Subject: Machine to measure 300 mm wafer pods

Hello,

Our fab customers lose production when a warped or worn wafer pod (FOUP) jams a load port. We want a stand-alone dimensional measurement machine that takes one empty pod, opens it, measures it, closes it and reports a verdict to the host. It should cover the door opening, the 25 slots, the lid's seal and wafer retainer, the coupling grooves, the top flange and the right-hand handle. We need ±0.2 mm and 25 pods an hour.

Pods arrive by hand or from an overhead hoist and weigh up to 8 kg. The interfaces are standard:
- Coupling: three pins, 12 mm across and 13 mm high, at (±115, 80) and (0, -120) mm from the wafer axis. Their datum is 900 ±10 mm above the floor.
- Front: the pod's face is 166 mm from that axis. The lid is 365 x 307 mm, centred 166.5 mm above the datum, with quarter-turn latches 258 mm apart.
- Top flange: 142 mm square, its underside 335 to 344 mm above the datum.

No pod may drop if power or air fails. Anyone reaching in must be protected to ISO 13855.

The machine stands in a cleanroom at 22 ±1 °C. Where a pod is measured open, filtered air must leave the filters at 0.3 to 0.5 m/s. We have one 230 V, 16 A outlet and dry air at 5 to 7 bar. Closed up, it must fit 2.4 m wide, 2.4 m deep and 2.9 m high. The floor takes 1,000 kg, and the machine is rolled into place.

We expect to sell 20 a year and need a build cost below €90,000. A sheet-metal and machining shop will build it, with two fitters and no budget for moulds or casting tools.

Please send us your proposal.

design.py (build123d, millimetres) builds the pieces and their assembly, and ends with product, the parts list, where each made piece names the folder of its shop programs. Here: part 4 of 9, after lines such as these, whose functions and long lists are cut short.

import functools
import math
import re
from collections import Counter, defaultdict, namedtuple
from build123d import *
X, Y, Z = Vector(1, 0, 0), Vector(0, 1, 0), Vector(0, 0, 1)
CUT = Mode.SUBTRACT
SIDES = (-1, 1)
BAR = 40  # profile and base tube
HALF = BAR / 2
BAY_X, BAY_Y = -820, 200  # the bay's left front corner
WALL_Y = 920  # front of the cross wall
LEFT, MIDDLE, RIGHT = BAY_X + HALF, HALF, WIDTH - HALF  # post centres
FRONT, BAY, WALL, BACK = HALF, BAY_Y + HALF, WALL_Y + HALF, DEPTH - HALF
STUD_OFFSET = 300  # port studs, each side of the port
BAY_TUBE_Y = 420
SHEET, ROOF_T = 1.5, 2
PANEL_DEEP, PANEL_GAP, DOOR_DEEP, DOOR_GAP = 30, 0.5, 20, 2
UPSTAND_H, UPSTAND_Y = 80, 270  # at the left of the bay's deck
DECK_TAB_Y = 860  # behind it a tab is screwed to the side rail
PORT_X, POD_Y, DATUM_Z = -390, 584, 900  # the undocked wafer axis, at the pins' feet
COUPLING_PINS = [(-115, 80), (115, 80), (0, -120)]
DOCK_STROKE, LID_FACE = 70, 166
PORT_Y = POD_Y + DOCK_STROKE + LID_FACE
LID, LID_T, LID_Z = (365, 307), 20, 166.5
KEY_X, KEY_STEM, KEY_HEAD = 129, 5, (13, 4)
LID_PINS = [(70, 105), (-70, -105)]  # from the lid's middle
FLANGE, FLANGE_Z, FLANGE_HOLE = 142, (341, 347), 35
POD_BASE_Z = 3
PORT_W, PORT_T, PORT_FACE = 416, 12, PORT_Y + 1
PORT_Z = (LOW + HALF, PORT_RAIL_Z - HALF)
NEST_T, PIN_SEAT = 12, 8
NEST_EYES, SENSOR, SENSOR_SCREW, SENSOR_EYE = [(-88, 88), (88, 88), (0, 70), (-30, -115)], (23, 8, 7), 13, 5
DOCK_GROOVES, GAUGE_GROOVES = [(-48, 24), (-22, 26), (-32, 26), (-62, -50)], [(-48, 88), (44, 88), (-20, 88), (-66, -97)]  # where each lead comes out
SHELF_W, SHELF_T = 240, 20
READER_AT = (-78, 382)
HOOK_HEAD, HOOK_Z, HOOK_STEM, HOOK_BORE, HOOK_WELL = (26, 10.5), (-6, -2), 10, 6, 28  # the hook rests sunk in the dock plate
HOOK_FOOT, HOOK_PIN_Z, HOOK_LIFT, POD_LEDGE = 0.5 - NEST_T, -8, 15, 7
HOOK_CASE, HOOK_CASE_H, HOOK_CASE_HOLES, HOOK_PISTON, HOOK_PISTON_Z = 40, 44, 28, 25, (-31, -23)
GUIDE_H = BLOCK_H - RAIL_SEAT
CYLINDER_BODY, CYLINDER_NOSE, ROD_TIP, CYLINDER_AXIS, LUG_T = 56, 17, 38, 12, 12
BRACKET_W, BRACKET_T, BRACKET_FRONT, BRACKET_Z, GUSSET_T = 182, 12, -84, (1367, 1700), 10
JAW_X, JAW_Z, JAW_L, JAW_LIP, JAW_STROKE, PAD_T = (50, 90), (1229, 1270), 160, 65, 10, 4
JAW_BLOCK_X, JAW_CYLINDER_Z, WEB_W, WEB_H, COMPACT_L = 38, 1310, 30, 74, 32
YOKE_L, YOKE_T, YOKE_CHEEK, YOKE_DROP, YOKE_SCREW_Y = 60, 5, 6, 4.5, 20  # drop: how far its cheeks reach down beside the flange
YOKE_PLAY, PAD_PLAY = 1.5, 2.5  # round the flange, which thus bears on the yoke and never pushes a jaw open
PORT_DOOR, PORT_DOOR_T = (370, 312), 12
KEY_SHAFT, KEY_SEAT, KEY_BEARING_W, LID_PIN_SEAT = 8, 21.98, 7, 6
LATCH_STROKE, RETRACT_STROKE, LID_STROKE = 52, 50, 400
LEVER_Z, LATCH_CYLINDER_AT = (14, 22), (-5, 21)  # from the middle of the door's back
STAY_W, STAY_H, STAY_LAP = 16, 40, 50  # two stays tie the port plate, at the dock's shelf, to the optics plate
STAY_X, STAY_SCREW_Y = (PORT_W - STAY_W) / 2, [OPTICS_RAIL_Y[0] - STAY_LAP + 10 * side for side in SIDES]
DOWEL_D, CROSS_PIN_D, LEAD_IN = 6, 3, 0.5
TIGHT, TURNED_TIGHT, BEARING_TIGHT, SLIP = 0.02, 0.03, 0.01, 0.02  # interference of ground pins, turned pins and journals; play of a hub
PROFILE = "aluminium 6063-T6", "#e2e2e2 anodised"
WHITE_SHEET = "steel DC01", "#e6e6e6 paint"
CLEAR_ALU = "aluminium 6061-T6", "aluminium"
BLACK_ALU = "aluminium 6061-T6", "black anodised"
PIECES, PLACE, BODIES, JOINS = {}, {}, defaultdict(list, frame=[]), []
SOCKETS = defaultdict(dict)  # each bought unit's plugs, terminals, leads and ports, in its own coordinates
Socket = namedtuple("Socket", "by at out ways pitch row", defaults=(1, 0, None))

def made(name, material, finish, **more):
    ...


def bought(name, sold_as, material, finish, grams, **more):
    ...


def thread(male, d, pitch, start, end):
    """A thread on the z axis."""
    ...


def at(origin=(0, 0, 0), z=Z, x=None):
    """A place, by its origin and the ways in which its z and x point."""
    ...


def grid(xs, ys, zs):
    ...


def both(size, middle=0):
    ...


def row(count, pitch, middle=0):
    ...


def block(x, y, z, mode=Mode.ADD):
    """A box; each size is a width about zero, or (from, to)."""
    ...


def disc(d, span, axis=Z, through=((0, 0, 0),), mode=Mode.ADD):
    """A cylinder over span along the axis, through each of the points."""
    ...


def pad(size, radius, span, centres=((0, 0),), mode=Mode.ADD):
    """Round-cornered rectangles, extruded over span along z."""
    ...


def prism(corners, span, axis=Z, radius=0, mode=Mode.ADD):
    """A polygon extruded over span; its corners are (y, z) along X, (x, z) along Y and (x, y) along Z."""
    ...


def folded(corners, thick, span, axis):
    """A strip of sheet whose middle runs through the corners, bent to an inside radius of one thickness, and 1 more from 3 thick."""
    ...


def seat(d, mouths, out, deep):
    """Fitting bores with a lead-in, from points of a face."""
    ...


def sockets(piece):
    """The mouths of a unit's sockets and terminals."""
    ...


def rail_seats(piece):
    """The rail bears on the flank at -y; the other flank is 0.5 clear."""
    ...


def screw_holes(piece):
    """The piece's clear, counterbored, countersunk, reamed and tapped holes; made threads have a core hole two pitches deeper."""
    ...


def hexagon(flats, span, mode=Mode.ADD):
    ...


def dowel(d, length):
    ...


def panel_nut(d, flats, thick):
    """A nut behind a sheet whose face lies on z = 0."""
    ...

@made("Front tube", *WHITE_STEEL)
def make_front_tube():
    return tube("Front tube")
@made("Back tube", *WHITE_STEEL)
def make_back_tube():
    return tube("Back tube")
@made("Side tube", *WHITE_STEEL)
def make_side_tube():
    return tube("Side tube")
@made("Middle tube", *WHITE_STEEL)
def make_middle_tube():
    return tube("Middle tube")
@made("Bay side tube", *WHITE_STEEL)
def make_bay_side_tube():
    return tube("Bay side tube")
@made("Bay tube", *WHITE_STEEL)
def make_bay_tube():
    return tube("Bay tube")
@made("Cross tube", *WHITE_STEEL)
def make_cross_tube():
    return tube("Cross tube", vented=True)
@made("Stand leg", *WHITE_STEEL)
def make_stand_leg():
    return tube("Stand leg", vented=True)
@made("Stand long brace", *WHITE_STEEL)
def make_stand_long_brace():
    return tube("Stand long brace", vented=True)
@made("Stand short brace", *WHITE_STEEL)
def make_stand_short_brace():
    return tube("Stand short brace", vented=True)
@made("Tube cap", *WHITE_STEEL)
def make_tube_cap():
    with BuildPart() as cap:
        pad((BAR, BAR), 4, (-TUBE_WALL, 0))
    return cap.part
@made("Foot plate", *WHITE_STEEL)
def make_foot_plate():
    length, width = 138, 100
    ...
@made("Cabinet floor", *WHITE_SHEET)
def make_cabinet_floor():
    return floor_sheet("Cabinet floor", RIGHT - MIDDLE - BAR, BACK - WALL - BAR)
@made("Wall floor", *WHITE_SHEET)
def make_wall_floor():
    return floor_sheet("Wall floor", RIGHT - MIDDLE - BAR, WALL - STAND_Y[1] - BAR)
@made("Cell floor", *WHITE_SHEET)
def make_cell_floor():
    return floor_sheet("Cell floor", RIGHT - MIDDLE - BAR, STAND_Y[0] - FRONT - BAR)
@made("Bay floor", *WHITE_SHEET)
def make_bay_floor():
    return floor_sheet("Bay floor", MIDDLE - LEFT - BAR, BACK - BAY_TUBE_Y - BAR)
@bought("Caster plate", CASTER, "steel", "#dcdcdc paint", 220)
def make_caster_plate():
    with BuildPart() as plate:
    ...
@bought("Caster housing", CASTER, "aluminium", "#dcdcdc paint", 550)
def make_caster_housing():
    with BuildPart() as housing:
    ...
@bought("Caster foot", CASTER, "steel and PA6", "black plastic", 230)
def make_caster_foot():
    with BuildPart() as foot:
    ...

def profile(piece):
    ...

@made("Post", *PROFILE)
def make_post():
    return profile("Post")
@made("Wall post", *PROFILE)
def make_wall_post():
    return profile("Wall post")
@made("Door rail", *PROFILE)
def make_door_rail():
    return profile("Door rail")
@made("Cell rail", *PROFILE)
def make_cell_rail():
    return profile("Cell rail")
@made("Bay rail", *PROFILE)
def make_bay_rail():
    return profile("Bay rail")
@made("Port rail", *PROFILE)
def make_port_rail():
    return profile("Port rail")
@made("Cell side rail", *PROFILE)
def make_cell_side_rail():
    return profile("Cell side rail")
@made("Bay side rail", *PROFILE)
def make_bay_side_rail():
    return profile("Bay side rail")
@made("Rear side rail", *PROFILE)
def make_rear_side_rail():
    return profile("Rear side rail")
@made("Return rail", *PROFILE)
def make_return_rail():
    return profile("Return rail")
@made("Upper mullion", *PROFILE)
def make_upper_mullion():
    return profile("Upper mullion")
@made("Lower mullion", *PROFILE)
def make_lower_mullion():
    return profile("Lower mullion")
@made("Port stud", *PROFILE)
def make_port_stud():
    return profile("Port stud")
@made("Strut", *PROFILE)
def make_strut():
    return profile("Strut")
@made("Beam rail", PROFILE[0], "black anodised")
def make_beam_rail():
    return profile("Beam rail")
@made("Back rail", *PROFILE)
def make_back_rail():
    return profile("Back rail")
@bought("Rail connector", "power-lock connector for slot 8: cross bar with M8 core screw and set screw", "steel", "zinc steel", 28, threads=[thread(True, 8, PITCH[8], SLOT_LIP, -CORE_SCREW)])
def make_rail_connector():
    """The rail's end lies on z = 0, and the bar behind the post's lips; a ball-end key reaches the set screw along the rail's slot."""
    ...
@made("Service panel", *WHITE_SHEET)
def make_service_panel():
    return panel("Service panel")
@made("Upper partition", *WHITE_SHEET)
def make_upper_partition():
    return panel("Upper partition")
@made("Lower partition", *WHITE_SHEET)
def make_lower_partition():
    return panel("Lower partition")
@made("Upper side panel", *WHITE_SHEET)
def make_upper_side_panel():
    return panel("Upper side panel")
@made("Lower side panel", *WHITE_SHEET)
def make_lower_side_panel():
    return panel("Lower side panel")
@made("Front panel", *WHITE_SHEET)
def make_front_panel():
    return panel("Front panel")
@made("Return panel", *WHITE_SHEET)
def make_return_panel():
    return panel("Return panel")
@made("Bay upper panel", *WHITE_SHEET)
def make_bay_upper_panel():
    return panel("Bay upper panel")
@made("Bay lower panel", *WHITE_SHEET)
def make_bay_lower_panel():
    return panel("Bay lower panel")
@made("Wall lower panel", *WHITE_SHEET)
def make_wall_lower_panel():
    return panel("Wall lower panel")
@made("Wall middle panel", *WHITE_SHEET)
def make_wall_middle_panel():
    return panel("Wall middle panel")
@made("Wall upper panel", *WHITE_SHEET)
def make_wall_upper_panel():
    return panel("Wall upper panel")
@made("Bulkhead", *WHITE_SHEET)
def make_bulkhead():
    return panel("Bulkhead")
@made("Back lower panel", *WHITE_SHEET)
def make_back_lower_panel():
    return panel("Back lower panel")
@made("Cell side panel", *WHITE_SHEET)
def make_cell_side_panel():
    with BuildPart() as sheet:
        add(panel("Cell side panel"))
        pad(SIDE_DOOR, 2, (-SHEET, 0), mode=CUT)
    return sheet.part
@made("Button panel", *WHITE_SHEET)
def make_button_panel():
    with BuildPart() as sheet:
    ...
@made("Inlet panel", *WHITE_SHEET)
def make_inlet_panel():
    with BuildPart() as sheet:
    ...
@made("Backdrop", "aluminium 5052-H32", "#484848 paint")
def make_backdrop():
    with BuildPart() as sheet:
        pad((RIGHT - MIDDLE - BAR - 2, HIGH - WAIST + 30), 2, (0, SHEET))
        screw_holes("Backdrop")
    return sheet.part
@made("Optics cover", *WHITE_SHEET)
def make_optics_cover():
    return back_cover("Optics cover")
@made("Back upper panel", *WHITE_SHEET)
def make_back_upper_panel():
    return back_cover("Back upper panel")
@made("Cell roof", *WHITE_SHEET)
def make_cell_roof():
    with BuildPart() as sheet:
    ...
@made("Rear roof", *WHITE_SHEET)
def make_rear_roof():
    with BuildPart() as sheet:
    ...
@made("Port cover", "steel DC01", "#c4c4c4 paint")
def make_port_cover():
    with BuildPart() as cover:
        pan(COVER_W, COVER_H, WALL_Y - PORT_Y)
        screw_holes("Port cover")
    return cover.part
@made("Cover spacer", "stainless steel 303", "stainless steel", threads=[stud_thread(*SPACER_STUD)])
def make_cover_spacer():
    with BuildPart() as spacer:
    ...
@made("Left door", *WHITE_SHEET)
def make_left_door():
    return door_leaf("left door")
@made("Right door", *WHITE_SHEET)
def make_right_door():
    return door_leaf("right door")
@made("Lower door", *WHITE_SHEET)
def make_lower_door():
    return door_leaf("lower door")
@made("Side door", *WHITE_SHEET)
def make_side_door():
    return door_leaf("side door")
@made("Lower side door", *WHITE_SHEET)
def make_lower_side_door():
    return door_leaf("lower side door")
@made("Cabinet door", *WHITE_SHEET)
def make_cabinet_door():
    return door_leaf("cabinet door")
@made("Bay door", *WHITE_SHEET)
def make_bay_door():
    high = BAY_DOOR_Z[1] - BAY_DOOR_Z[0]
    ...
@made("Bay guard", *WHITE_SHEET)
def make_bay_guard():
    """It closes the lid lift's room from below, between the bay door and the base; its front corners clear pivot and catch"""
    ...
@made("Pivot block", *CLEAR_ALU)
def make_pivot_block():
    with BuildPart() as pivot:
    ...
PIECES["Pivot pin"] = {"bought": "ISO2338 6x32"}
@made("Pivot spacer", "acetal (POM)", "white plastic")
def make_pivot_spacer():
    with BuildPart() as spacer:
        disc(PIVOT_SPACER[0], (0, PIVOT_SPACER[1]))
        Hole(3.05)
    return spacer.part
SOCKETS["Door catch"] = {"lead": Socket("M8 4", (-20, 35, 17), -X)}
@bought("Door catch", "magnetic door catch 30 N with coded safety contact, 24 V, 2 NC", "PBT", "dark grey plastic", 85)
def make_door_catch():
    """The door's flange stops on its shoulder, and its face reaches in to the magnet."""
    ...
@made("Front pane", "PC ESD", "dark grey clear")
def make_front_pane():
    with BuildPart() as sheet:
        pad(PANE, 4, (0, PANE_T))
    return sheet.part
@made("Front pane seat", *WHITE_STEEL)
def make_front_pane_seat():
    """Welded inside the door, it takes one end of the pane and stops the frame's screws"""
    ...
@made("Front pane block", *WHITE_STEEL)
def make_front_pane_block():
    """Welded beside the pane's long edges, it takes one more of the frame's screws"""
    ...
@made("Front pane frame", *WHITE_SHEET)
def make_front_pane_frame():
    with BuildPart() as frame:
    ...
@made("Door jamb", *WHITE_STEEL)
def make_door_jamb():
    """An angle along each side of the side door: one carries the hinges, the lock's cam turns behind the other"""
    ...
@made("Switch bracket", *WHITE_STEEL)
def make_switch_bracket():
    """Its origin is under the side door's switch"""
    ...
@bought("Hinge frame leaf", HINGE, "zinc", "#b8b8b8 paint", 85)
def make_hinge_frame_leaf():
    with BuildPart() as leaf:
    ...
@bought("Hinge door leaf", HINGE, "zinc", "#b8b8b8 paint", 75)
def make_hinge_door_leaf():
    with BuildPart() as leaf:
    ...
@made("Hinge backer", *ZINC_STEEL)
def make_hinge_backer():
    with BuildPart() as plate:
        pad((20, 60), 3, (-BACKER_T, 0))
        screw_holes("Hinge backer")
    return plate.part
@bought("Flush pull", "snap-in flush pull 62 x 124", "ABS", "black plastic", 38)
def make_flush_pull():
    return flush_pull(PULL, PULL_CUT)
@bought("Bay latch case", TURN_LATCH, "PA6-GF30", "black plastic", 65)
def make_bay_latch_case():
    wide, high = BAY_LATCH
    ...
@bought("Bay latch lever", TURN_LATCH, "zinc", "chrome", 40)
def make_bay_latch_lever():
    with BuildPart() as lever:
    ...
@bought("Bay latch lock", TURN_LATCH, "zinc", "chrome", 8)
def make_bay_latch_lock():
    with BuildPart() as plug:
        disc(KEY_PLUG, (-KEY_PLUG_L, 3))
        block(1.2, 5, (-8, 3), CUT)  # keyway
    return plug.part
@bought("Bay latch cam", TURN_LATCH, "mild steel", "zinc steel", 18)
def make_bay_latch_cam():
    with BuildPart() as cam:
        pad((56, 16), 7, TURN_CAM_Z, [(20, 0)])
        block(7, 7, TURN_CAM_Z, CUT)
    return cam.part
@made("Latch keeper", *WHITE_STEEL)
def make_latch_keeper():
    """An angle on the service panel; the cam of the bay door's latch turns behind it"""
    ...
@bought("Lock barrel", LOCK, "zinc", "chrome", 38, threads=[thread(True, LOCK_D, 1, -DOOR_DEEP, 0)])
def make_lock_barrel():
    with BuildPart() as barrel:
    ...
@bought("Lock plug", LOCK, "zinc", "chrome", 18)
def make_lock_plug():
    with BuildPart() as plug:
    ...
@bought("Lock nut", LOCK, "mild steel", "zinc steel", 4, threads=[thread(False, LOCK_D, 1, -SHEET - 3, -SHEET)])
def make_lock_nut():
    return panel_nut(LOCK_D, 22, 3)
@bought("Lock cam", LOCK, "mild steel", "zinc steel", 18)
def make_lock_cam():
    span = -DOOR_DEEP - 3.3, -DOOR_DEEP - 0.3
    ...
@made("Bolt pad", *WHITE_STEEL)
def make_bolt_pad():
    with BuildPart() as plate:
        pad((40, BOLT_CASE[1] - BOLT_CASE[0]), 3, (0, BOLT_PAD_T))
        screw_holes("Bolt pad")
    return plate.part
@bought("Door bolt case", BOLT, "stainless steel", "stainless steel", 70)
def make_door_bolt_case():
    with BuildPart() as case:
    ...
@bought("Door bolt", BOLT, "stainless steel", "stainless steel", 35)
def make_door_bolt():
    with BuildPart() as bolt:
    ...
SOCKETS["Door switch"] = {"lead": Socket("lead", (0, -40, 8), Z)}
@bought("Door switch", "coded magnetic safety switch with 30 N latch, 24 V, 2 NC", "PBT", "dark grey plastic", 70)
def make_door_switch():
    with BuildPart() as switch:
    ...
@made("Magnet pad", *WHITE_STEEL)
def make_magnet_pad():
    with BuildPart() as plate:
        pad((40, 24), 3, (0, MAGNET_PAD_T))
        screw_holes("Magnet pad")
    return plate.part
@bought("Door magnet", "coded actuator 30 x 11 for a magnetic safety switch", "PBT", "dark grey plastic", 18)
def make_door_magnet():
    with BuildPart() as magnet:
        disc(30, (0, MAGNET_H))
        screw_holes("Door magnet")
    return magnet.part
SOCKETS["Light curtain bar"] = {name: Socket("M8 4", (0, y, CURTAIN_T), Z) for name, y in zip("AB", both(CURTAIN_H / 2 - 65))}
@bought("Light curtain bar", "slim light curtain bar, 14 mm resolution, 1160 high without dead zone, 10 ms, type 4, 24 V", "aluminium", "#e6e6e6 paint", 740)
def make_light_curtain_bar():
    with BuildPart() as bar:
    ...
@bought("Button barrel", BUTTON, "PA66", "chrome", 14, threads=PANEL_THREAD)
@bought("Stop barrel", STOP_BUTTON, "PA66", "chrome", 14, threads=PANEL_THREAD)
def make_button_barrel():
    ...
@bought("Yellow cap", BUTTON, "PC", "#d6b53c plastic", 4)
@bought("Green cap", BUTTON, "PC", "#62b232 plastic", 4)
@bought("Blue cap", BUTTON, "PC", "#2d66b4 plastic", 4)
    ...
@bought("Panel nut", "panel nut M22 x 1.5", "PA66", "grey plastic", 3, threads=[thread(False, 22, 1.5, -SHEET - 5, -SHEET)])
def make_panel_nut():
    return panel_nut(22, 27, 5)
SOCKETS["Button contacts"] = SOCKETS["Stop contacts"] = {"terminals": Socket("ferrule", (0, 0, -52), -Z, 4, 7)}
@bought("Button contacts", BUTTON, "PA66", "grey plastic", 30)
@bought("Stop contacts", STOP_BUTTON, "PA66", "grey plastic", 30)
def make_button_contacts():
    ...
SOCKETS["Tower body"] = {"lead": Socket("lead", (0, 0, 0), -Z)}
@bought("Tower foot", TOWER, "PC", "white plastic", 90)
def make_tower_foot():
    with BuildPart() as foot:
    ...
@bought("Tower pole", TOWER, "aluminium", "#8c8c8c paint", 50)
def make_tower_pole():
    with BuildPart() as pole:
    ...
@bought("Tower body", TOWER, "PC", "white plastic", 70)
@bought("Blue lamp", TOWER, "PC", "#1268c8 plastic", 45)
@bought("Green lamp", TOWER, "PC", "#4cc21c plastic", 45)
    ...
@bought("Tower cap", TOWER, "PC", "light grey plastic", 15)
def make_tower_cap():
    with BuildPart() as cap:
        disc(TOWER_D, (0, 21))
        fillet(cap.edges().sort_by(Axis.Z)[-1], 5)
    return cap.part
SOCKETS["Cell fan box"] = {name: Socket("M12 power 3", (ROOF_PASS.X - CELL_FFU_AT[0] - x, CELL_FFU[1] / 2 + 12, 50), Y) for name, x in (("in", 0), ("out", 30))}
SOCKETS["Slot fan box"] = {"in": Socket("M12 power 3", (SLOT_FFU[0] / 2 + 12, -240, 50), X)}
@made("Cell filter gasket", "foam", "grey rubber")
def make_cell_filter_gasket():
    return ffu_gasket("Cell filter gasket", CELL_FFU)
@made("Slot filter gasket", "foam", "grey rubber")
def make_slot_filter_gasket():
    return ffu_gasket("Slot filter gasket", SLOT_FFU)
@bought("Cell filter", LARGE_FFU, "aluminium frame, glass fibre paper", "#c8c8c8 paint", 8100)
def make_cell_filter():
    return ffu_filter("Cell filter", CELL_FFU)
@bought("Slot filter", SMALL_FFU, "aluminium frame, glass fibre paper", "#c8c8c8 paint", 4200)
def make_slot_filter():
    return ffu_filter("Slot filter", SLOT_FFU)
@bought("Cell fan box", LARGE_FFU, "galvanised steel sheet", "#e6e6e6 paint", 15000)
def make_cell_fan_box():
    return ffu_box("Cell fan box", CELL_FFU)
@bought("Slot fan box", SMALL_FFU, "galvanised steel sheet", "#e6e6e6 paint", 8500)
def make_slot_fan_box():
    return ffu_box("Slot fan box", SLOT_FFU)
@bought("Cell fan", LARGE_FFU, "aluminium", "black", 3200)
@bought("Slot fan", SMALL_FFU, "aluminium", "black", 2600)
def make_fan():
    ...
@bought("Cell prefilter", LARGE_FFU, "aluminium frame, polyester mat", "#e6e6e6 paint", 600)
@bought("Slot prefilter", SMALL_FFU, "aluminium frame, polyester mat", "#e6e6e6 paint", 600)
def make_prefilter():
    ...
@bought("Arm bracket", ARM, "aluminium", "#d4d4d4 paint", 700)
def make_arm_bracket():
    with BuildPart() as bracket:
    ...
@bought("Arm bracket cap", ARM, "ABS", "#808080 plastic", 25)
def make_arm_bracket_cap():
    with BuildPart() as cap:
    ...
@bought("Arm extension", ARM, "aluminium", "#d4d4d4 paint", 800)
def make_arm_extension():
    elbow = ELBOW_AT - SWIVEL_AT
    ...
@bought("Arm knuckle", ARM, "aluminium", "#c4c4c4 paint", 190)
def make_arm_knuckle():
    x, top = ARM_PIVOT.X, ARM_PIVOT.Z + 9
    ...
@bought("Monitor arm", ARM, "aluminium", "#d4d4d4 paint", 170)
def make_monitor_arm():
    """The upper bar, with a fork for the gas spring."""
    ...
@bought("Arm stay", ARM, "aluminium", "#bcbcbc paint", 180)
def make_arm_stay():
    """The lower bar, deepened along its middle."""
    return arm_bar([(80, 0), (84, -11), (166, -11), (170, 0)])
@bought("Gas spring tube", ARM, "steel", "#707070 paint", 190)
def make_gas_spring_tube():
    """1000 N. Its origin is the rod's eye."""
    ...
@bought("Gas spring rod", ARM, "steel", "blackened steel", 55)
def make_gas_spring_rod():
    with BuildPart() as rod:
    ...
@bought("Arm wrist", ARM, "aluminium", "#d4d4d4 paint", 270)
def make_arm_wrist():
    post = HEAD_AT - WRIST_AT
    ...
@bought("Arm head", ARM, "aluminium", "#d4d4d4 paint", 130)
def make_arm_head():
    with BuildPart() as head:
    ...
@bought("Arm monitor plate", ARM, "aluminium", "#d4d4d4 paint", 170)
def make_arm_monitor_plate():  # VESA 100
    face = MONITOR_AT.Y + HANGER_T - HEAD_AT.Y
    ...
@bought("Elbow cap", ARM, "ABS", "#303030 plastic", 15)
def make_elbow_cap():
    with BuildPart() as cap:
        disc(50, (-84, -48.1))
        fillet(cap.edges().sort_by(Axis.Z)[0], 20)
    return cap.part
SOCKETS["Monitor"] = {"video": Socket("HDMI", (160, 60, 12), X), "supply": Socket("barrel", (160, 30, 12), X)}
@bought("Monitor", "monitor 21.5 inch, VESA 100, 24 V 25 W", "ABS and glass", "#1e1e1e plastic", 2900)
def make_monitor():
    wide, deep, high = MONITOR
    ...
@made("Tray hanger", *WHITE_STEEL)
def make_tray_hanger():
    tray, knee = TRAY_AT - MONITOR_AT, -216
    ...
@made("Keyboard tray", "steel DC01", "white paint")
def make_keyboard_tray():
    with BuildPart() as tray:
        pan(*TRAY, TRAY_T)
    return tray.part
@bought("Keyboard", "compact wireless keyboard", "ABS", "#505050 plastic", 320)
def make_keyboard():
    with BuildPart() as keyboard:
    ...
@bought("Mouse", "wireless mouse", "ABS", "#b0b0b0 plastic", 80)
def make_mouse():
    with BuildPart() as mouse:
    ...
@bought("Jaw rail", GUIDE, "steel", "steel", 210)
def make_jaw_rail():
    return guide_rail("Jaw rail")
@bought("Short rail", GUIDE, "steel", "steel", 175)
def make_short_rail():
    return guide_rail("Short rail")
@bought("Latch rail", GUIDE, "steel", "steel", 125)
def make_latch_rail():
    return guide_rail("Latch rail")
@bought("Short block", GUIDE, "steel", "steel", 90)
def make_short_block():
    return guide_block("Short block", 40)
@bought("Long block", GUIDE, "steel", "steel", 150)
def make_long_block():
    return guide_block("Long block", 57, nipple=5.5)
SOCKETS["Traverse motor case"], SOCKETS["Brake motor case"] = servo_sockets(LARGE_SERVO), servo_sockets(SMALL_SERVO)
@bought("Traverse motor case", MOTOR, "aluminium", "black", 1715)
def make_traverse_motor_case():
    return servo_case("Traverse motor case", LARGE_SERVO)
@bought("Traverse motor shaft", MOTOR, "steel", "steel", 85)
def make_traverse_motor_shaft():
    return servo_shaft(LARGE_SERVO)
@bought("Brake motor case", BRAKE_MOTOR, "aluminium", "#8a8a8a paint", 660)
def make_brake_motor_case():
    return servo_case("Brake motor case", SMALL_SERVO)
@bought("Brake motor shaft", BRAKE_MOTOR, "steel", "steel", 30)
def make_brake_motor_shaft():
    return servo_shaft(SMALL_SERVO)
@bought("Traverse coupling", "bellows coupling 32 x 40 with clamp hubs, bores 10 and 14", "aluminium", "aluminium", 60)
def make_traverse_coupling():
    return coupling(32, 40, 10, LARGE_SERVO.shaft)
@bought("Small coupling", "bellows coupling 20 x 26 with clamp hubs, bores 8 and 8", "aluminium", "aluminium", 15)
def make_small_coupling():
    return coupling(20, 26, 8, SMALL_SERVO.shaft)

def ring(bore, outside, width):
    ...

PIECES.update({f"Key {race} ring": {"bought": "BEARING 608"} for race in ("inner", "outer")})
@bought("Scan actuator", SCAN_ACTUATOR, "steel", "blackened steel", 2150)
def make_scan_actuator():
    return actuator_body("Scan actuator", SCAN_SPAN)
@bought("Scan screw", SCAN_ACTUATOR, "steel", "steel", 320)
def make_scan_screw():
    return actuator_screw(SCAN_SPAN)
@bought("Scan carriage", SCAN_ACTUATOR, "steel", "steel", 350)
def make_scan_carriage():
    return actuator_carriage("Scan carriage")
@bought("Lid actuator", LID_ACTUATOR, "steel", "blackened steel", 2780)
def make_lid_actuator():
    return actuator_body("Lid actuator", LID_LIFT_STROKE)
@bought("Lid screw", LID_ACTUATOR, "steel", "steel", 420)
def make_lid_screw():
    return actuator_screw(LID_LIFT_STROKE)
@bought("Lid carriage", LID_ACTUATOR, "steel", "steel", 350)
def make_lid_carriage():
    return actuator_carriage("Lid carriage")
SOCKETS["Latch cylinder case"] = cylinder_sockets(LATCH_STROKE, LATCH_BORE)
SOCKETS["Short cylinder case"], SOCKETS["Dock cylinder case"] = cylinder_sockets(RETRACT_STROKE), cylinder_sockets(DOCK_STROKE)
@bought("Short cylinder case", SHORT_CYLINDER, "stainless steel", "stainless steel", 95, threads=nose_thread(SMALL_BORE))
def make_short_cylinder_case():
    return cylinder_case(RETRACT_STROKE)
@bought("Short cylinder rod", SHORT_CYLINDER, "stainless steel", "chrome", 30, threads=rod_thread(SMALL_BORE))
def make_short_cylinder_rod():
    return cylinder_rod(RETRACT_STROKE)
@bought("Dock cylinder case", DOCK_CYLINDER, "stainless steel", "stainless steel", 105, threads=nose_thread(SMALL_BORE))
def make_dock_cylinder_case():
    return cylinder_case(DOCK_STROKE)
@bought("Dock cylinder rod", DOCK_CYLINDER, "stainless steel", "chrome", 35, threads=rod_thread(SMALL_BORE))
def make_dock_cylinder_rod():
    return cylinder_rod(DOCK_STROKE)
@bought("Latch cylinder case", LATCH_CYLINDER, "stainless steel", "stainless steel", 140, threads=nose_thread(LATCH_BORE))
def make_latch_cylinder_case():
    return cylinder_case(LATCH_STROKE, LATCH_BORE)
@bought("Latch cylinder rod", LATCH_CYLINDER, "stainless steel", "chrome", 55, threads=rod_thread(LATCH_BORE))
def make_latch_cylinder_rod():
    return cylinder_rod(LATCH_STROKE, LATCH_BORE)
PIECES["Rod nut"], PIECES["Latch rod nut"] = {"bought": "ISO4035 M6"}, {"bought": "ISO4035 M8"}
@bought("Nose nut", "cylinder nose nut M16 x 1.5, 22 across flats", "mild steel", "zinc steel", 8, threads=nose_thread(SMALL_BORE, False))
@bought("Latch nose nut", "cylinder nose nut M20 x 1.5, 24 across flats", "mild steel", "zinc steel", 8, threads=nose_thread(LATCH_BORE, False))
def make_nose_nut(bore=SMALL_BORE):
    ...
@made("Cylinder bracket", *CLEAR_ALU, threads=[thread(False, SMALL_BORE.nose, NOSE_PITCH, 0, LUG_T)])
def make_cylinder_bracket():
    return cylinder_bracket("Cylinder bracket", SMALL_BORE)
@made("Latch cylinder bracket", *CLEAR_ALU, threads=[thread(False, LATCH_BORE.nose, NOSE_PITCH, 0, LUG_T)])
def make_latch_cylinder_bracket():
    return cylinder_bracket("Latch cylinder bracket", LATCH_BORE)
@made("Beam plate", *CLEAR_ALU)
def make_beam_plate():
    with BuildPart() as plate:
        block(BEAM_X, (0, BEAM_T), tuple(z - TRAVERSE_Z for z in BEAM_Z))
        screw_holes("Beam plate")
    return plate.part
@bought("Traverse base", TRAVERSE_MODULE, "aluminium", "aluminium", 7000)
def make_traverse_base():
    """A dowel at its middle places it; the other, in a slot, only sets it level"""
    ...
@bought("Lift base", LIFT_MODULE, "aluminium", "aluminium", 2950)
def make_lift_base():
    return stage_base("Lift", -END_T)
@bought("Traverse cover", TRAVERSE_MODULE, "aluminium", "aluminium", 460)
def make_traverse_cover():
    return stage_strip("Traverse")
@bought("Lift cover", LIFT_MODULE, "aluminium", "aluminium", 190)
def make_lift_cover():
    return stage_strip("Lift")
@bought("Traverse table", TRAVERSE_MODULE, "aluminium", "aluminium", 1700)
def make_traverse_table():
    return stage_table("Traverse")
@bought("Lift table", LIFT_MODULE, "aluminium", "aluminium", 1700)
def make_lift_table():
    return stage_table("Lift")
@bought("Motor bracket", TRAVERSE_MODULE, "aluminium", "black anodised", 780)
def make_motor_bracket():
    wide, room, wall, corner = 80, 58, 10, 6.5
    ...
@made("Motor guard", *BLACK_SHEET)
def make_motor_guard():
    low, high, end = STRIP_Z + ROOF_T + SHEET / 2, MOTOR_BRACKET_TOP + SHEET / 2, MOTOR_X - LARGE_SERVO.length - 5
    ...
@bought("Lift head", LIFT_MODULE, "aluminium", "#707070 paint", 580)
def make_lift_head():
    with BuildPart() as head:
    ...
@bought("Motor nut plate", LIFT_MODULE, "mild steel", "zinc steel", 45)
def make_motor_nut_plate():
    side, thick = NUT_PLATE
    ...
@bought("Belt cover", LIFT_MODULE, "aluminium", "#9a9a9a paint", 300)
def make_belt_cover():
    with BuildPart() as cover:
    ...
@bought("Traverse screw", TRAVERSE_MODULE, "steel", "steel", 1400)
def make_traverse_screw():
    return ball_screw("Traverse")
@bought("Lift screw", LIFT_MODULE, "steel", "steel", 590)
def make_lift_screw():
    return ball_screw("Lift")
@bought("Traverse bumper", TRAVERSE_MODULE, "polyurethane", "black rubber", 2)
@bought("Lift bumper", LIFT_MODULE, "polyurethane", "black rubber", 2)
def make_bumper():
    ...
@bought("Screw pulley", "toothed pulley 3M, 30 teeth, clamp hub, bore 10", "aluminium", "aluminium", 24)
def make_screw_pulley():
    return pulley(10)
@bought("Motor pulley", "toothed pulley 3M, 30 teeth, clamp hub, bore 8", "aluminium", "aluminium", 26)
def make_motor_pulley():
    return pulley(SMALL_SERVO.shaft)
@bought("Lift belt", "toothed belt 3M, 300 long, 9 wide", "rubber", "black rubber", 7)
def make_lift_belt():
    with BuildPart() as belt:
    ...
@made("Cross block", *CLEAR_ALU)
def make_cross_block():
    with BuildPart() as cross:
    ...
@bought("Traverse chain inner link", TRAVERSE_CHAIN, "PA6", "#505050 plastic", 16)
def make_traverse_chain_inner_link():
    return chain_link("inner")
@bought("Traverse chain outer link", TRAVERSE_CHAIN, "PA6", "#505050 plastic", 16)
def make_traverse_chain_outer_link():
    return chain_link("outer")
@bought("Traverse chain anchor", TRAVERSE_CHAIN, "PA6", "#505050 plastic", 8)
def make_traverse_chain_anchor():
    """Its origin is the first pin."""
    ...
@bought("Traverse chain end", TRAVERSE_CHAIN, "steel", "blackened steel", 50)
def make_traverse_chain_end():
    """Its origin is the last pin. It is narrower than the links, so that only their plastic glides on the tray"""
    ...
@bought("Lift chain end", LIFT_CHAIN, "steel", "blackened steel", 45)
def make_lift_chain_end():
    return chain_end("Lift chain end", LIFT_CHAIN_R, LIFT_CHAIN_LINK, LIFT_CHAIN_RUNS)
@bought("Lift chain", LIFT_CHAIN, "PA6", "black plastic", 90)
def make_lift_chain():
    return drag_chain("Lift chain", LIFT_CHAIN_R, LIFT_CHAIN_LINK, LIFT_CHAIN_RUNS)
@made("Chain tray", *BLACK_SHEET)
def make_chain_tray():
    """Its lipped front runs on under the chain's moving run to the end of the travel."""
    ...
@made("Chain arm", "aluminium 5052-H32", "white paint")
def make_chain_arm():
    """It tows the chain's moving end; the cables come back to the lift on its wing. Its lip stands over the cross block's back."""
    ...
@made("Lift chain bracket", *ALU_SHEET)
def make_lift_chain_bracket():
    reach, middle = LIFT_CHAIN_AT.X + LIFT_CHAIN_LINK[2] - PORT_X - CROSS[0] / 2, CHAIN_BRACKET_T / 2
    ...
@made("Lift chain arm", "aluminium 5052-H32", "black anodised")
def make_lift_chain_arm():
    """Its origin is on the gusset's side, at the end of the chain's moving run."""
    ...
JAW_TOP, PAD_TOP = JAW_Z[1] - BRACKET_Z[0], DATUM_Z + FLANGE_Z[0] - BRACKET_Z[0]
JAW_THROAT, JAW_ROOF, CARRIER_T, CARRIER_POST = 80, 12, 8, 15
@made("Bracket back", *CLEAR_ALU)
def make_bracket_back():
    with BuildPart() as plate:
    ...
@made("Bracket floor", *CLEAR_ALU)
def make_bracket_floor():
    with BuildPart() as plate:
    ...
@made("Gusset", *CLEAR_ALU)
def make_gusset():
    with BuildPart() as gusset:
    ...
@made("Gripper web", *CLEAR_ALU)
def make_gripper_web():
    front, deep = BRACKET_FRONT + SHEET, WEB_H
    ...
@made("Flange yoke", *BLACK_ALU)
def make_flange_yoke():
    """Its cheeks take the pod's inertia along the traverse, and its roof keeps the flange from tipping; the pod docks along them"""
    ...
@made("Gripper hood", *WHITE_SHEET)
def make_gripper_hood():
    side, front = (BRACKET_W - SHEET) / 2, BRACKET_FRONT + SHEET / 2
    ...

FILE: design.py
@made("Jaw carrier", *CLEAR_ALU)
def make_jaw_carrier():
    with BuildPart() as carrier:
        block((JAW_BLOCK_X - 14, JAW_X[0]), 64, (-GUIDE_H - CARRIER_T, -GUIDE_H))
        block((JAW_X[0], JAW_X[0] + CARRIER_POST), 64, (JAW_TOP, -GUIDE_H))
        fillet(carrier.edges().filter_by(Axis.Y).group_by(Axis.X)[1].sort_by(Axis.Z)[-1], 6.5)
        screw_holes("Jaw carrier")
    return carrier.part


@made("Jaw", *CLEAR_ALU)
def make_jaw():
    bottom, lip = JAW_Z[0] - BRACKET_Z[0], PAD_TOP - PAD_T
    with BuildPart() as jaw:
        prism([(JAW_X[0], JAW_TOP), (JAW_X[0], JAW_TOP - JAW_ROOF), (JAW_THROAT, JAW_TOP - JAW_ROOF), (JAW_THROAT, lip), (JAW_LIP, lip),
               (JAW_LIP, bottom), (JAW_X[1], bottom), (JAW_X[1], JAW_TOP)], both(JAW_L / 2), Y)
        screw_holes("Jaw")
    return jaw.part


@made("Jaw pad", "PEEK", "#b8a888 plastic")
def make_jaw_pad():
    """Its rim closes round two corners of the flange, and is open for the yoke's cheek."""
    rim = PAD_TOP, PAD_TOP + 8
    with BuildPart() as strip:
        block((JAW_LIP, JAW_THROAT), JAW_L, (PAD_TOP - PAD_T, rim[1]))
        pad([FLANGE + 2 * PAD_PLAY] * 2, 6, rim, mode=CUT)
        block(2 * JAW_THROAT, YOKE_L + 4, rim, CUT)
        screw_holes("Jaw pad")
    return strip.part


JAW_CYLINDER = "compact air cylinder, bore 16, stroke 10, single acting, spring return, with two reed switches 24 V on one lead"
SOCKETS["Jaw cylinder case"] = {"port": Socket("fitting", (28, 0, 7), X), "lead": Socket("lead", (14.5, 0, 22), X)}


@bought("Jaw cylinder case", JAW_CYLINDER, "aluminium", "aluminium", 55)
def make_jaw_cylinder_case():
    with BuildPart() as case:
        pad((29, 29), 3, (0, COMPACT_L))
        disc(9, (14, 28), X, [(0, 0, 7)])
        disc(4, (20, 28), X, [(0, 0, 7)], CUT)
        disc(16.1, (5, 11 + JAW_STROKE), mode=CUT)
        disc(8.1, (5, COMPACT_L), mode=CUT)
        screw_holes("Jaw cylinder case")
    return case.part


@bought("Jaw cylinder rod", JAW_CYLINDER, "stainless steel", "chrome", 14)
def make_jaw_cylinder_rod():
    with BuildPart() as rod:
        disc(16, (5, 11))
        disc(8, (5, JAW_X[0] - WEB_W / 2))
        screw_holes("Jaw cylinder rod")
    return rod.part


UNION = "bulkhead push-in union M12 for 4 mm hose, with nut"
SOCKETS["Hose union"] = {"in": Socket("fitting", (0, 0, 32), Z)}
SOCKETS["Hose fork"] = {name: Socket("fitting", (x, 0, -30), -Z) for name, x in zip("AB", both(5))}


@bought("Hose union", UNION, "brass", "chrome", 16, threads=[thread(True, 12, 1, -12, 0)])
def make_hose_union():
    with BuildPart() as union:
        hexagon(14, (0, 6))
        disc(12, (-12, 0))
        disc(10, (0, 32))
        Hole(2)
    return union.part


@bought("Union nut", UNION, "brass", "chrome", 3, threads=[thread(False, 12, 1, -SHEET - 4, -SHEET)])
def make_union_nut():
    return panel_nut(12, 15, 4)


@bought("Hose fork", "plug-in Y fitting, stem 4, for two 4 mm hoses", "PBT", "black plastic", 4)
def make_hose_fork():
    with BuildPart() as fork:
        pad((20, 10), 4.5, (-30, -12))
        disc(4, (-12, 0))
        disc(2.5, (-18, 0), mode=CUT)
        block(12, 2.5, (-18, -15), CUT)
        disc(4, (0, 14), through=[socket.at for socket in SOCKETS["Hose fork"].values()], mode=CUT)
    return fork.part


# ---------------------------------------------------------------- Pod; the origin is that of the coupling

POD = "300 mm wafer pod (FOUP), 25 slots, conductive"


@bought("Pod shell", POD, "PC", "#303030 plastic", 3100, prop=True)
def make_pod_shell():
    half, back, flat, knee, foot, roof = 168, -165, 100, -70, 15, 310
    frame_y, frame_half, frame_top = 135, 195, 335
    ring, ring_z = 108, 180

    def plan(half, back, flat, knee, front):
        return [(-flat, back), (flat, back), (half, knee), (half, front), (-half, front), (-half, knee)]

    with BuildPart() as shell:
        prism(plan(half, back, flat, knee, 160), (foot, roof), radius=24)
        fillet(shell.edges().group_by(Axis.Z)[-1], 10)
        for span in ((foot, 26), (276, 282)):  # beads round foot and shoulder
            prism(plan(half + 2, back - 2, flat + 1, knee - 0.5, 160), span, radius=24)
        block(70, (back - 3, back), (foot, 27), CUT)
        prism(plan(186, -172, 100, -115, 150), (POD_BASE_Z, foot), radius=30)
        prism([(-frame_half, 5), (frame_half, 5), (frame_half, frame_top), (-frame_half, frame_top)], (frame_y, LID_FACE), Y, radius=28)
        with BuildSketch(Plane.XY.offset(roof)):  # crown, with a bowed back
            with BuildLine():
                Polyline((-92, -128), (-112, -60), (-112, frame_y), (112, frame_y), (112, -60), (92, -128))
                ThreePointArc((92, -128), (0, -148), (-92, -128))
            make_face()
        extrude(amount=8, dir=Z)
        pad((90, 90), 12, (roof, FLANGE_Z[0]))
        pad((FLANGE, FLANGE), 8, FLANGE_Z)
        disc(FLANGE_HOLE, (FLANGE_Z[0] - 4, FLANGE_Z[1]), mode=CUT)
        for side in SIDES:
            prism([(side * 70, back + 1), (side * 74, back - 5), (side * 88, back - 5), (side * 92, back + 2)], (foot, roof - 12))  # pilasters on the back
            facet = Vector(side * (half - flat), knee - back)
            with Locations(*[at(Vector(side * flat, back, (foot + roof - 12) / 2) + facet * share, Z, facet) for share in (0.25, 0.5, 0.75)]):
                Box(5, 10, roof - 12 - foot)  # ribs on the facets
            for y in (-45, 0, 45, 90):  # ribs over the shoulder and down the side
                prism([(side * x, z) for x, z in ((110, roof - 2), (half - 2, foot), (half + 5, foot), (half + 5, roof - 8), (half - 8, roof + 5), (110, roof + 5))], both(2, y), Y)
            for z in row(5, 60, LID_Z):  # gussets of the door frame
                prism([(side * (half - 1), 105), (side * (frame_half - 3), frame_y + 1), (side * (half - 1), frame_y + 1)], both(2, z))
            prism([(side * (half - 1), knee), (side * 188, knee + 20), (side * 188, frame_y + 1), (side * (half - 1), frame_y + 1)], (32, 38))  # conveyor rail
            handle = Pos(side * 190, 15, ring_z) * Rot(0, 0, -7 * side) * Rot(0, 90, 0)
            with BuildSketch(Plane(handle), mode=Mode.PRIVATE) as loop:  # ring handle, with a wide grip at the back
                Circle(ring + 10)
                with Locations((0, 7)):
                    Ellipse(ring - 8, ring - 13, mode=CUT)
            grip = extrude(loop.sketch, amount=9, both=True, mode=Mode.PRIVATE)
            add(grip.chamfer(4, None, [edge for edge in grip.edges() if edge.is_closed]))
            for z in both(ring, ring_z):
                block((side * 160, side * 190), (-5, 35), both(5, z))
        prism(plan(half - 3, back + 3, flat - 2, knee + 1, 190), (25, roof - 6), radius=21, mode=CUT)
        block(LID[0] + 1, (LID_FACE - LID_T - 0.5, LID_FACE), both(LID[1] / 2 + 0.5, LID_Z), CUT)
        with Locations(*grid(both(152), 10, row(25, 10, 163))):
            Box(28, 110, 2)
        for x, y in COUPLING_PINS:  # 90 degree grooves
            with BuildSketch(Plane((0.72 * x, 0.72 * y, 0), x_dir=Z, z_dir=(x, y, 0))):
                Polygon((14.5, 0), (0, 14.5), (0, -14.5), align=None)
            extrude(amount=0.4 * math.hypot(x, y), mode=CUT)
        block(28, 12, (0, 8), CUT)  # slot and pocket for the hook
        disc(30, (POD_LEDGE, 14), mode=CUT)
    return shell.part


@bought("Card holder", POD, "PC", "#707070 plastic", 20, prop=True)
def make_card_holder():
    with BuildPart() as holder:
        block(108, (-170, -165), (51, 113))
        block(100, (-168, -166.5), (55, 113), CUT)
    return holder.part


@bought("Pod tag", POD, "PC", "#d02828 plastic", 25, prop=True)
def make_pod_tag():
    with BuildPart() as tag:
        block(68, (-184, -172), (5, 55))
        fillet(tag.edges().filter_by(Axis.Y), 3)
        block(60, (-172, -165), (15, 50))
    return tag.part


# ---------------------------------------------------------------- Load port


@made("Camera post", *PROFILE)
def make_camera_post():
    return profile("Camera post")


@made("Port plate", *BLACK_ALU)
def make_port_plate():
    with BuildPart() as plate:
        block(PORT_W, PORT_Z, (-PORT_T, 0))
        for drop in (0, LID_STROKE):  # the port, and the lid cameras' window
            pad((PORT_DOOR[0] + 4, PORT_DOOR[1] + 4), 10, (-PORT_T, 0), [(0, DATUM_Z + LID_Z - drop)], CUT)
        screw_holes("Port plate")
    return plate.part


@made("Port bridge", *BLACK_ALU)
def make_port_bridge():
    with BuildPart() as plate:
        block(PORT_W, (PORT_FACE + PORT_T - WALL, HALF), PORT_T)
        screw_holes("Port bridge")
    return plate.part


@made("Port stay", *BLACK_ALU)
def make_port_stay():
    """It makes one loop of dock and slot cameras, whose first resonance lies at 50 Hz, twice the fans' speed.
    The optics plate lies on its pad, at z = 0; the rest passes under the light frame"""
    start, end = STAY_SCREW_Y[0] - 10, STAY_SCREW_Y[1] + 10
    with BuildPart() as stay:
        block(STAY_W, (PORT_FACE + PORT_T, end), (-STAY_H, 0))
        block(STAY_W, (PORT_FACE, start), (-2, 0), CUT)
        screw_holes("Port stay")
    return stay.part


@made("Dock shelf", *CLEAR_ALU)
def make_dock_shelf():
    with BuildPart() as shelf:
        block(SHELF_W, (BAY_TUBE_Y - HALF - POD_Y, PORT_FACE - POD_Y), (-SHELF_T, 0))
        pad((130, DOCK_STROKE + 148), 7, (-SHELF_T, 0), [(2.5, -16)], CUT)  # for the lug, the hook's actuator, leads and hoses
        rail_seats("Dock shelf")
        screw_holes("Dock shelf")
    return shelf.part


def nest_plate(front, eyes, groove_ends):
    """The kinematic coupling of a 300 mm load port; four sensors lie with their leads in grooves below, and look up through it."""
    prism([(-60, front), (60, front), (140, -60), (140, 105), (-140, 105), (-140, -60)], (-NEST_T, 0), radius=10)
    seat(PIN_SEAT, COUPLING_PINS, Z, NEST_T)
    with BuildSketch(Plane.XY.offset(-NEST_T), mode=Mode.PRIVATE) as grooves:
        for eye, end in zip(eyes, groove_ends):
            SlotCenterPoint((Vector(eye) + Vector(end)) / 2, eye, SENSOR[1] + 0.2)
    extrude(grooves.sketch, amount=SENSOR[2], dir=Z, mode=CUT)
    disc(SENSOR_EYE, (-NEST_T, 0), through=eyes, mode=CUT)


@made("Dock plate", *BLACK_ALU)
def make_dock_plate():
    with BuildPart() as plate:
        nest_plate(-140, NEST_EYES, DOCK_GROOVES)
        Hole(HOOK_WELL / 2)
        screw_holes("Dock plate")
    return plate.part


PIN_D, PIN_H, PIN_CROWN, PIN_TOP, PIN_SHOULDER, PIN_SHANK = 12, 13, 15, 1.49, 2.28, 10
RELIEF = (1, 0.2)  # width and depth, at a ground shoulder


@made("Nest pin", "stainless steel 440C", "stainless steel")
def make_nest_pin():  # the 300 mm coupling pin
    shank = (PIN_SEAT + TIGHT) / 2
    with BuildPart() as pin:
        with BuildSketch(Plane.XZ):
            with BuildLine():
                Polyline((PIN_TOP, PIN_H), (0, PIN_H), (0, -PIN_SHANK), (shank - LEAD_IN, -PIN_SHANK), (shank, 1 - PIN_SHANK), (shank, -RELIEF[0]),
                         (shank - RELIEF[1], -RELIEF[0]), (shank - RELIEF[1], 0), (PIN_D / 2, 0), (PIN_D / 2, PIN_SHOULDER))
                RadiusArc((PIN_TOP, PIN_H), (PIN_D / 2, PIN_SHOULDER), PIN_CROWN)
            make_face()
        revolve(axis=Axis.Z)
    return pin.part


SOCKETS["Pod sensor"] = {"lead": Socket("lead", (SENSOR[0] - SENSOR[1] / 2, 0, 2.5), X)}


@bought("Pod sensor", "flat convergent reflective sensor 23 x 8 x 7, 24 V PNP, range 10, with lead", "PBT", "dark grey plastic", 6)
def make_pod_sensor():
    length, wide, high = SENSOR
    with BuildPart() as sensor:
        disc(wide, (0, high))
        block((0, length - wide / 2), wide, (0, high))
        disc(SENSOR_EYE, (high - 0.3, high), mode=CUT)
        screw_holes("Pod sensor")
    return sensor.part


DOCK_LUG_H = GUIDE_H + SHELF_T + CYLINDER_AXIS

@made("Dock lug", *CLEAR_ALU)
def make_dock_lug():
    with BuildPart() as lug:
        block(32, LUG_T, (-DOCK_LUG_H - 9, 0))
        screw_holes("Dock lug")
    return lug.part


HOOK_ACTUATOR = "swivel and linear air actuator: cylinder of bore 25, rod 10, stroke 15, pulling 180 N, and vane of 90 degrees, 0.3 N m, at 5 bar; two end switches 24 V on a lead for each motion"
HOOK_COLLAR = both(2, sum(HOOK_PISTON_Z) / 2)
SOCKETS["Hook actuator case"] = {
    **{name: Socket("fitting", (x, -30, -13), -Y) for name, x in zip(("up", "down"), both(6))},
    **{name: Socket("fitting", (-30, y, -HOOK_CASE_H - 10), -X) for name, y in zip("AB", both(6))},
    **{name: Socket("lead", (-12, y, -HOOK_CASE_H - 26), -X) for name, y in zip(("lead", "lift lead"), both(2))},
}


@bought("Hook actuator case", HOOK_ACTUATOR, "aluminium", "aluminium", 210)
def make_hook_actuator_case():
    """A pull on the hook goes by the shaft's collar and the piston into the case, which bears on the dock plate from below"""
    vane = -HOOK_CASE_H - 20
    with BuildPart() as case:
        pad((HOOK_CASE, HOOK_CASE), 5, (-HOOK_CASE_H, 0))
        disc(36, (vane, -HOOK_CASE_H))
        disc(24, (vane - 12, vane))  # switch unit
        for port in SOCKETS["Hook actuator case"].values():
            if port.by == "fitting":
                disc(8, (-16, 0), port.out, [port.at])
                disc(4, (-7, 0), port.out, [port.at], CUT)
        disc(HOOK_STEM + 0.1, (vane + 2, 0), mode=CUT)
        disc(HOOK_PISTON + 0.1, (HOOK_PISTON_Z[0], HOOK_PISTON_Z[1] + HOOK_LIFT), mode=CUT)
        screw_holes("Hook actuator case")
    return case.part


@bought("Hook actuator piston", HOOK_ACTUATOR, "steel", "steel", 20)
def make_hook_actuator_piston():
    with BuildPart() as piston:
        disc(HOOK_PISTON, HOOK_PISTON_Z)
        disc(HOOK_STEM + 0.1, HOOK_PISTON_Z, mode=CUT)
        disc(18.1, (HOOK_COLLAR[0] - 0.05, HOOK_COLLAR[1] + 0.05), mode=CUT)
    return piston.part


@bought("Hook actuator shaft", HOOK_ACTUATOR, "steel", "steel", 45)
def make_hook_actuator_shaft():
    with BuildPart() as shaft:
        disc(HOOK_STEM, (-HOOK_CASE_H - 17, NEST_T + HOOK_FOOT))
        disc(18, HOOK_COLLAR)
        disc(HOOK_BORE - SLIP, (0, NEST_T + HOOK_Z[1]))
        disc(CROSS_PIN_D, both(HOOK_STEM / 2), Y, [(0, 0, NEST_T + HOOK_PIN_Z)], CUT)
    return shaft.part


@made("Pod hook", "stainless steel 303", "stainless steel")
def make_pod_hook():
    """Once the pod is seated it rises through the slot in its base, turns across it and pulls down on the ledge"""
    with BuildPart() as hook:
        disc(HOOK_HEAD[0], HOOK_Z)
        chamfer(hook.edges().filter_by(GeomType.CIRCLE), 1)
        block(*HOOK_HEAD, HOOK_Z, Mode.INTERSECT)
        disc(HOOK_STEM, (HOOK_FOOT, HOOK_Z[0]))
        seat(HOOK_BORE, [(0, 0, HOOK_FOOT)], -Z, HOOK_Z[1] - HOOK_FOOT)
        disc(CROSS_PIN_D, both(HOOK_STEM / 2), Y, [(0, 0, HOOK_PIN_Z)], CUT)
    return hook.part


HOOK_PIN_L = 10


@bought("Hook pin", f"coiled spring pin ISO 8750, {CROSS_PIN_D} x {HOOK_PIN_L}", "stainless steel", "stainless steel", 0.4)
def make_hook_pin():
    return ring(2, CROSS_PIN_D + TIGHT, HOOK_PIN_L)


def deck_windows(span):
    """For the dock slide, and the tag reader's plug."""
    pad((220, 180), 6, span, [(0, POD_Y + 4)], CUT)
    disc(13, span, through=[READER_AT], mode=CUT)


@made("Bay deck", *WHITE_SHEET)
def make_bay_deck():
    half, middle, notch = (MIDDLE - LEFT - BAR) / 2 - PANEL_GAP, SHEET / 2, PORT_W / 2 + 2
    front = BAY_Y - SHEET - middle
    with BuildPart() as deck:
        folded([(front, -BAR), (front, middle), (PORT_Y, middle)], SHEET, both(half - 4), X)
        folded([(0, middle), (middle - half, middle), (middle - half, UPSTAND_H)], SHEET, (UPSTAND_Y, PORT_Y - 4), Y)
        folded([(0, middle), (half - middle, middle), (half - middle, -PANEL_DEEP)], SHEET, (BAY + HALF + 2, PORT_Y), Y)
        for span in ((4 - half, 18 - STUD_OFFSET), (STUD_OFFSET - 18, half - 4)):
            folded([(PORT_Y, middle), (WALL_Y - middle, middle), (WALL_Y - middle, -PANEL_DEEP)], SHEET, span, X)
        for side in SIDES:
            block((side * notch, side * STUD_OFFSET), (PORT_Y, PORT_Y + 60), (0, SHEET))
        folded([(-STUD_OFFSET, middle), (middle - half, middle), (middle - half, -PANEL_DEEP)], SHEET, both(HALF, DECK_TAB_Y), Y)
        deck_windows((0, SHEET))
        screw_holes("Bay deck")
    return deck.part


@made("Stage cover", "aluminium 5052-H32", "black anodised")
def make_stage_cover():
    half, corner, bow, back = 200, 390, 345, 800
    with BuildPart() as cover:
        with BuildSketch():
            with BuildLine():
                Polyline((half, corner), (half, back), (-half, back), (-half, corner))
                ThreePointArc((-half, corner), (0, bow), (half, corner))
            make_face()
        extrude(amount=ROOF_T, dir=Z)
        deck_windows((0, ROOF_T))
        screw_holes("Stage cover")
    return cover.part


SOCKETS["Tag reader"] = {"lead": Socket("M8 4", (0, 0, 0), -Z)}


@bought("Tag reader", "RFID read head 134 kHz, 35 x 35 x 18, 24 V, IO-Link", "PBT", "#787878 plastic", 40)
def make_tag_reader():
    with BuildPart() as reader:
        pad((35, 35), 3, (0, 18))
        chamfer(reader.edges().group_by(Axis.Z)[-1], 1)
        sockets("Tag reader")
        screw_holes("Tag reader")
    return reader.part


# ---------------------------------------------------------------- Lid opener
# The door's pieces have their origin in the middle of its back, with y up and z to the rear.

PORT_DOOR_PLACE = at((PORT_X, PORT_Y + PORT_DOOR_T, DATUM_Z + LID_Z), Y, -X)
DOOR_KEYS = grid(both(KEY_X), 0, 0)
DOOR_PINS = [Vector(-x, z, 0) for x, z in LID_PINS]
CUP_SEAT, CUP_PROUD, CUP_FLOOR = 4, 0.8, 1.25  # the lid presses each cup's lip flush, and the pin's shoulder its floor to 1
LEVER_ARM, BAR_T = LATCH_STROKE / 2, 8


@bought("Pod lid", "door of a 300 mm wafer pod (FOUP)", "PC", "#303030 plastic", 1100, prop=True)
def make_pod_lid():
    face = -PORT_DOOR_T
    with BuildPart() as lid:
        pad(LID, 12, (face - LID_T, face))
        pad((5.3, 14), 0.5, (face - 6, face), DOOR_KEYS, CUT)
        disc(15, (face - 12, face - 5), through=DOOR_KEYS, mode=CUT)
        disc(9.1, (face - 12, face), through=DOOR_PINS[:1], mode=CUT)
        pad((12, 9.1), 4.5, (face - 12, face), DOOR_PINS[1:], CUT)
        block(40, 256, (face - LID_T - 6, face - LID_T))  # wafer retainer
        with Locations(*grid(0, row(25, 10, -2), face - LID_T - 6)):
            Box(40, 2, 6, mode=CUT)
    return lid.part


@made("Port door", *BLACK_ALU)
def make_port_door():
    with BuildPart() as door:
        pad(PORT_DOOR, 10, (-PORT_DOOR_T, 0))
        disc(16, (-PORT_DOOR_T, 0), through=DOOR_KEYS, mode=CUT)
        seat(KEY_SEAT, DOOR_KEYS, Z, KEY_BEARING_W)
        disc(32, (-PORT_DOOR_T, CUP_SEAT - PORT_DOOR_T), through=DOOR_PINS, mode=CUT)
        seat(LID_PIN_SEAT, [p + Z * (CUP_SEAT - PORT_DOOR_T) for p in DOOR_PINS], -Z, PORT_DOOR_T)
        rail_seats("Port door")
        screw_holes("Port door")
    return door.part


KEY_HEAD_Z, KEY_COLLAR, KEY_COLLAR_Z = (-PORT_DOOR_T - 9.5, -PORT_DOOR_T - 5.5), 11, (0.5 - PORT_DOOR_T, -KEY_BEARING_W)


@made("Latch key", "stainless steel 17-4PH", "stainless steel")
def make_latch_key():  # the T key of a 300 mm port door; its stem bears the 8 N m of the cylinder on a jammed latch
    with BuildPart() as key:
        disc(KEY_HEAD[0], KEY_HEAD_Z)
        block(*KEY_HEAD[::-1], KEY_HEAD_Z, Mode.INTERSECT)
        disc(KEY_STEM, (KEY_HEAD_Z[1], 0))
        disc(KEY_COLLAR, KEY_COLLAR_Z)
        disc(KEY_SHAFT + BEARING_TIGHT, (-KEY_BEARING_W, 0))
        disc(KEY_SHAFT - SLIP, (0, LEVER_Z[1]))
        chamfer(key.edges().sort_by(Axis.Z)[-1], LEAD_IN)
        disc(CROSS_PIN_D - TIGHT, both(5), (X - Y).normalized(), [(0, 0, LEVER_Z[0] / 2)], CUT)
    return key.part


@made("Key lever", "stainless steel 303", "stainless steel")
def make_key_lever():
    reach = LEVER_ARM * math.sqrt(2)
    with BuildPart() as lever:
        disc(12, (0, 1))
        disc(16, (1, LEVER_Z[1]))
        with BuildSketch(Plane.XY.offset(LEVER_Z[0])):
            SlotCenterPoint(((reach + 1) / 2, 0), (0, 0), 16)
            SlotCenterPoint(((LEVER_ARM + reach) / 2, 0), (reach + 1, 0), 6.1, mode=CUT)
        extrude(amount=LEVER_Z[1] - LEVER_Z[0])
        seat(KEY_SHAFT, [(0, 0, 0)], -Z, LEVER_Z[1])
        disc(CROSS_PIN_D - TIGHT, both(9), Y, [(0, 0, LEVER_Z[0] / 2)], CUT)
    return lever.part


def make_lever_pin():
    return dowel(CROSS_PIN_D, 16)


def make_link_pin():
    return dowel(DOWEL_D, 16)


def make_base_dowel():
    return dowel(DOWEL_D, 18)

PIECES.update({"Lever pin": {"bought": "ISO2338 3x16"}, "Link pin": {"bought": "ISO2338 6x16"}, "Base dowel": {"bought": "ISO2338 6x18"}})
LINK_LUG_X = LATCH_CYLINDER_AT[0] + ROD_TIP + LEVER_ARM


@made("Link bar", *CLEAR_ALU)
def make_link_bar():
    span, lug, lug_y = (GUIDE_H, GUIDE_H + BAR_T), (LINK_LUG_X - LUG_T, LINK_LUG_X), LATCH_CYLINDER_AT[1] + LEVER_ARM
    with BuildPart() as bar:
        pad((2 * KEY_X + 20, 38), 5, span)
        block(lug, (0, lug_y + 8), span)
        fillet(bar.edges().filter_by(Axis.Z).filter_by_position(Axis.X, *lug).group_by(Axis.Y)[0], 6.5)
        block(lug, both(8, lug_y), (4, GUIDE_H))
        seat(DOWEL_D - TIGHT, [p + Z * GUIDE_H for p in DOOR_KEYS], -Z, BAR_T)
        screw_holes("Link bar")
    return bar.part
